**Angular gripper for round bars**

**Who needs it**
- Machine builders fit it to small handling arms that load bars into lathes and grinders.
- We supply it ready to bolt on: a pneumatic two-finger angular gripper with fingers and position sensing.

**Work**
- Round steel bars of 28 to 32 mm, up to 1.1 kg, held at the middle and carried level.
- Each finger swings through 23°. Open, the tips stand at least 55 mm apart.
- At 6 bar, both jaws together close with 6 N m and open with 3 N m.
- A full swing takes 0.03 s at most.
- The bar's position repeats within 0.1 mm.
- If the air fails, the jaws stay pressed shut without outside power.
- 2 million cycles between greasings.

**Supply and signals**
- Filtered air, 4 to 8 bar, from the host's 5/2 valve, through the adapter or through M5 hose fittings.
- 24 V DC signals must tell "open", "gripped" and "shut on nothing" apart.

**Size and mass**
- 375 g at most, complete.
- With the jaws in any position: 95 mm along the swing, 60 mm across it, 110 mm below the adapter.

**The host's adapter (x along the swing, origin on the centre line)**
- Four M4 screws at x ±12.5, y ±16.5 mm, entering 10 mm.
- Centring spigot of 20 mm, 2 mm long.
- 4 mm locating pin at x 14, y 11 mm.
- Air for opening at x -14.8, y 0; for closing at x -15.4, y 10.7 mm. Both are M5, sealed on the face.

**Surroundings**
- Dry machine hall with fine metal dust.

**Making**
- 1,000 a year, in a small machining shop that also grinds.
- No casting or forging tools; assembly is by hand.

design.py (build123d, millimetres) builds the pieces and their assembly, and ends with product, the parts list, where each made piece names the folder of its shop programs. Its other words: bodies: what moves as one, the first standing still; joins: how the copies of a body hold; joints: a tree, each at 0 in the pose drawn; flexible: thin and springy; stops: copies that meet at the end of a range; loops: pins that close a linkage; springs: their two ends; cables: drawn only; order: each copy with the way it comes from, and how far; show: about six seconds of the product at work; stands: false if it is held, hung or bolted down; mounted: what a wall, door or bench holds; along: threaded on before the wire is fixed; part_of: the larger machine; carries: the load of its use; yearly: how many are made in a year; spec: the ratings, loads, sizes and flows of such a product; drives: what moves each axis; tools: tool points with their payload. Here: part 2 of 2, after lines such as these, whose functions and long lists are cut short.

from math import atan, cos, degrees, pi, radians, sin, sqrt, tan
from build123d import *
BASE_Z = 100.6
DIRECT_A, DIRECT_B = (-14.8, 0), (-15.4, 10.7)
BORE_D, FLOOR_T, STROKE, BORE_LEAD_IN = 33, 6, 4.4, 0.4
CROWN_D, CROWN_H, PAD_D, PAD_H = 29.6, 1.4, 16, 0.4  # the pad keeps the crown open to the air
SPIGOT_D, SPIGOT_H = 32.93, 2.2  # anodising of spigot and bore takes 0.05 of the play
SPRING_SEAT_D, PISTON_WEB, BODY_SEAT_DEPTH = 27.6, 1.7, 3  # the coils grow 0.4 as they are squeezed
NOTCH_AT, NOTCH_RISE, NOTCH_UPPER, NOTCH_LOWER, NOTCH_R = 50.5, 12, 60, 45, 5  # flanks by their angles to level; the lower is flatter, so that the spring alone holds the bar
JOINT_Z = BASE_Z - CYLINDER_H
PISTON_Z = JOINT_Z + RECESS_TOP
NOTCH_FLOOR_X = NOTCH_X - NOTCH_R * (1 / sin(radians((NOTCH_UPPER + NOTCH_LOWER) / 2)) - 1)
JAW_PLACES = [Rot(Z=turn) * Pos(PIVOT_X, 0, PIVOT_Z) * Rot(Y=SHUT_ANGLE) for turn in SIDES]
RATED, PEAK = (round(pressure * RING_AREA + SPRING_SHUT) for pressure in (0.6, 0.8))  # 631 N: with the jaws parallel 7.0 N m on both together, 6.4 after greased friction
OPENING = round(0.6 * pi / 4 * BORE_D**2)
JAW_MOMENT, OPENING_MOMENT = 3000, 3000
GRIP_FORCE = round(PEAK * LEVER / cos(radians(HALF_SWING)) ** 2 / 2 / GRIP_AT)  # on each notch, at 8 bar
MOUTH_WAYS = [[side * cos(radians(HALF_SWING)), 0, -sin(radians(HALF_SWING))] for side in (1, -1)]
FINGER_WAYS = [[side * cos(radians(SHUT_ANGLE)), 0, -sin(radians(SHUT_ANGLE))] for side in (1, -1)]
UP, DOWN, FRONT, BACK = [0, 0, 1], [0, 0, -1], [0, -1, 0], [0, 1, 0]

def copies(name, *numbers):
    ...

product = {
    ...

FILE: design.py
    # Grease: a thin film of NLGI 2 food-grade (H1) grease on bore, rod, guide ring and seals, and on pins, shims, knuckles and the crossbar's sides;
    # the pins' grooves and the mouths' roots are filled. It is renewed every 2 million cycles.
    # Guide ring, quad rings and wiper are stretched or folded into their grooves, not pushed straight in
    "order": [
        {"put": ["Cylinder-1"]},
        {"group": "piston", "steps": [
            {"put": ["Piston-1"]},
            {"put": ["Piston rod-1"], "from": DOWN, "travel": 10},  # anaerobic sealant in the socket and under the screw's head shuts A off from B
            {"put": ["Piston screw-1"], "from": UP, "travel": 12},  # 3 N m, with the rod in a collet
            {"put": ["Piston quad ring-1"], "from": DOWN, "travel": 20},
            {"put": ["Guide ring-1"], "from": UP, "travel": 10}]},
        {"put": ["@piston"], "from": DOWN, "travel": 20},  # greased, as is the bore
        {"put": ["Spring-1"], "from": DOWN, "travel": 30},
        {"group": "body", "steps": [
            {"put": ["Body-1"]},
            {"put": ["Rod bush-1"], "from": DOWN, "travel": 30},
            {"put": ["Rod quad ring-1", "Housing O-ring-1", "Housing dowel-1"], "from": UP, "travel": 12},
            {"put": ["Wiper-1"], "from": DOWN, "travel": 25}]},
        {"put": ["@body"], "from": DOWN, "travel": 25},  # seals greased; clamped home against the spring until its screws are in
        {"put": copies("Housing screw", 1, 2, 3, 4), "from": DOWN, "travel": 35},
        {"put": ["Crossbar-1"], "from": DOWN, "travel": 20},
        {"put": ["Crossbar screw-1"], "from": DOWN, "travel": 30},  # 3 N m for 3.3 kN, with air on B to hold the piston
        {"put": ["Control cam-1"], "from": BACK, "travel": 20},
        {"put": ["Cam screw-1"], "from": BACK, "travel": 25},
        *[step for k, side in enumerate(("right jaw", "left jaw")) for step in (
            {"group": side, "steps": [
                {"put": [f"Base jaw-{k + 1}"]},
                {"put": [f"Finger dowel-{k + 1}"], "from": FINGER_WAYS[k], "travel": 10}]},
            {"put": [f"@{side}"], "from": MOUTH_WAYS[k], "travel": 22},  # mouth and seats greased
            {"put": copies("Shim", 2 * k + 1, 2 * k + 2), "from": FINGER_WAYS[k], "travel": 12},  # chosen for the side play, and pushed home along their seats
            {"put": [f"Pivot pin-{k + 1}"], "from": BACK, "travel": 35})],  # greased
        {"put": copies("Pin set screw", 1, 2), "from": DOWN, "travel": 30},
        {"put": copies("Sealing ring", 1, 2), "from": [-1, 0, 0], "travel": 10},
        {"put": copies("Blanking screw", 1, 2), "from": [-1, 0, 0], "travel": 10},
        {"put": ["Name plate-1"], "from": FRONT, "travel": 10},
        {"put": ["Top finger-1"], "from": FINGER_WAYS[0], "travel": 20},
        {"put": copies("Finger screw", 1, 2), "from": FINGER_WAYS[0], "travel": 20},
        {"put": ["Top finger-2"], "from": FINGER_WAYS[1], "travel": 20},
        {"put": copies("Finger screw", 3, 4), "from": FINGER_WAYS[1], "travel": 20},
        {"put": ["Switch holder-1"], "from": BACK, "travel": 10},
        {"put": ["Holder screw-1"], "from": BACK, "travel": 20},
        {"put": copies("Proximity switch", 1, 2), "from": UP, "travel": 25},
        {"put": copies("Short clamp screw", 1, 2), "from": BACK, "travel": 10},  # 0.1 N m at most; at its end of the stroke each switch is slid until it comes on, and 0.3 further
        {"put": ["Locating pin-1", *copies("Port O-ring", 1, 2)], "from": UP, "travel": 10},
    ],
    "show": [
        {"move": {"piston": STROKE}, "seconds": 1.2},
        {"move": {"piston": 1.4}, "seconds": 1},
        {"move": {"piston": 1.4}, "seconds": 1.2},
        {"move": {"piston": STROKE}, "seconds": 1},
        {"move": {"piston": 0}, "seconds": 1.4},
    ],
    "carries": [{"on": copies("Top finger", 1, 2), "newtons": 11}],
    "stands": False,
    "mounted": ["Cylinder-1"],  # four M4 from the host's adapter plate
    "part_of": "handling machine",
    "spec": {
        "grams": 335,
        "volts": 24,
        "ip": 20,
        "mates": [["Cylinder-1", "M4"], ["Cylinder-1", "M5"]],
        # The hinges count opening as positive. One piston feeds both jaws: each closes on half its force, and their opening load is summed on one.
        "work": [*[{"drive": "piston", "by": "fluid", "out": jaw, "travel": 23, "newtons": -JAW_MOMENT, "rated": RATED / 2} for jaw in ("right jaw", "left jaw")],
                 {"drive": "piston", "by": "fluid", "out": "right jaw", "travel": 23, "newtons": OPENING_MOMENT, "rated": OPENING}],
        "loads": [{"in": "Cylinder-1", "bar": 8}, {"joint": "piston", "newtons": PEAK},
                  *[{"on": f"Top finger-{k + 1}", "newtons": GRIP_FORCE, "way": way, "at": list((JAW_PLACES[k] * Pos(NOTCH_FLOOR_X, 0, -NOTCH_AT)).position)} for k, way in enumerate(FINGER_WAYS)]],
        "flows": [
            {"of": "air", "bar": 8, "in": [*DIRECT_A, BASE_Z - 2], "out": [PAD_D / 2 + 3, 0, PISTON_Z - STROKE / 2], "open": {"piston": STROKE}, "bore": 1.2},
            {"of": "air", "bar": 8, "in": [*DIRECT_B, BASE_Z - 2], "out": [(BORE_D + SPRING_SEAT_D) / 4, 0, JOINT_Z + SPIGOT_H + STROKE / 2], "open": {"piston": 0}, "bore": 1.2},
        ],
    },
}
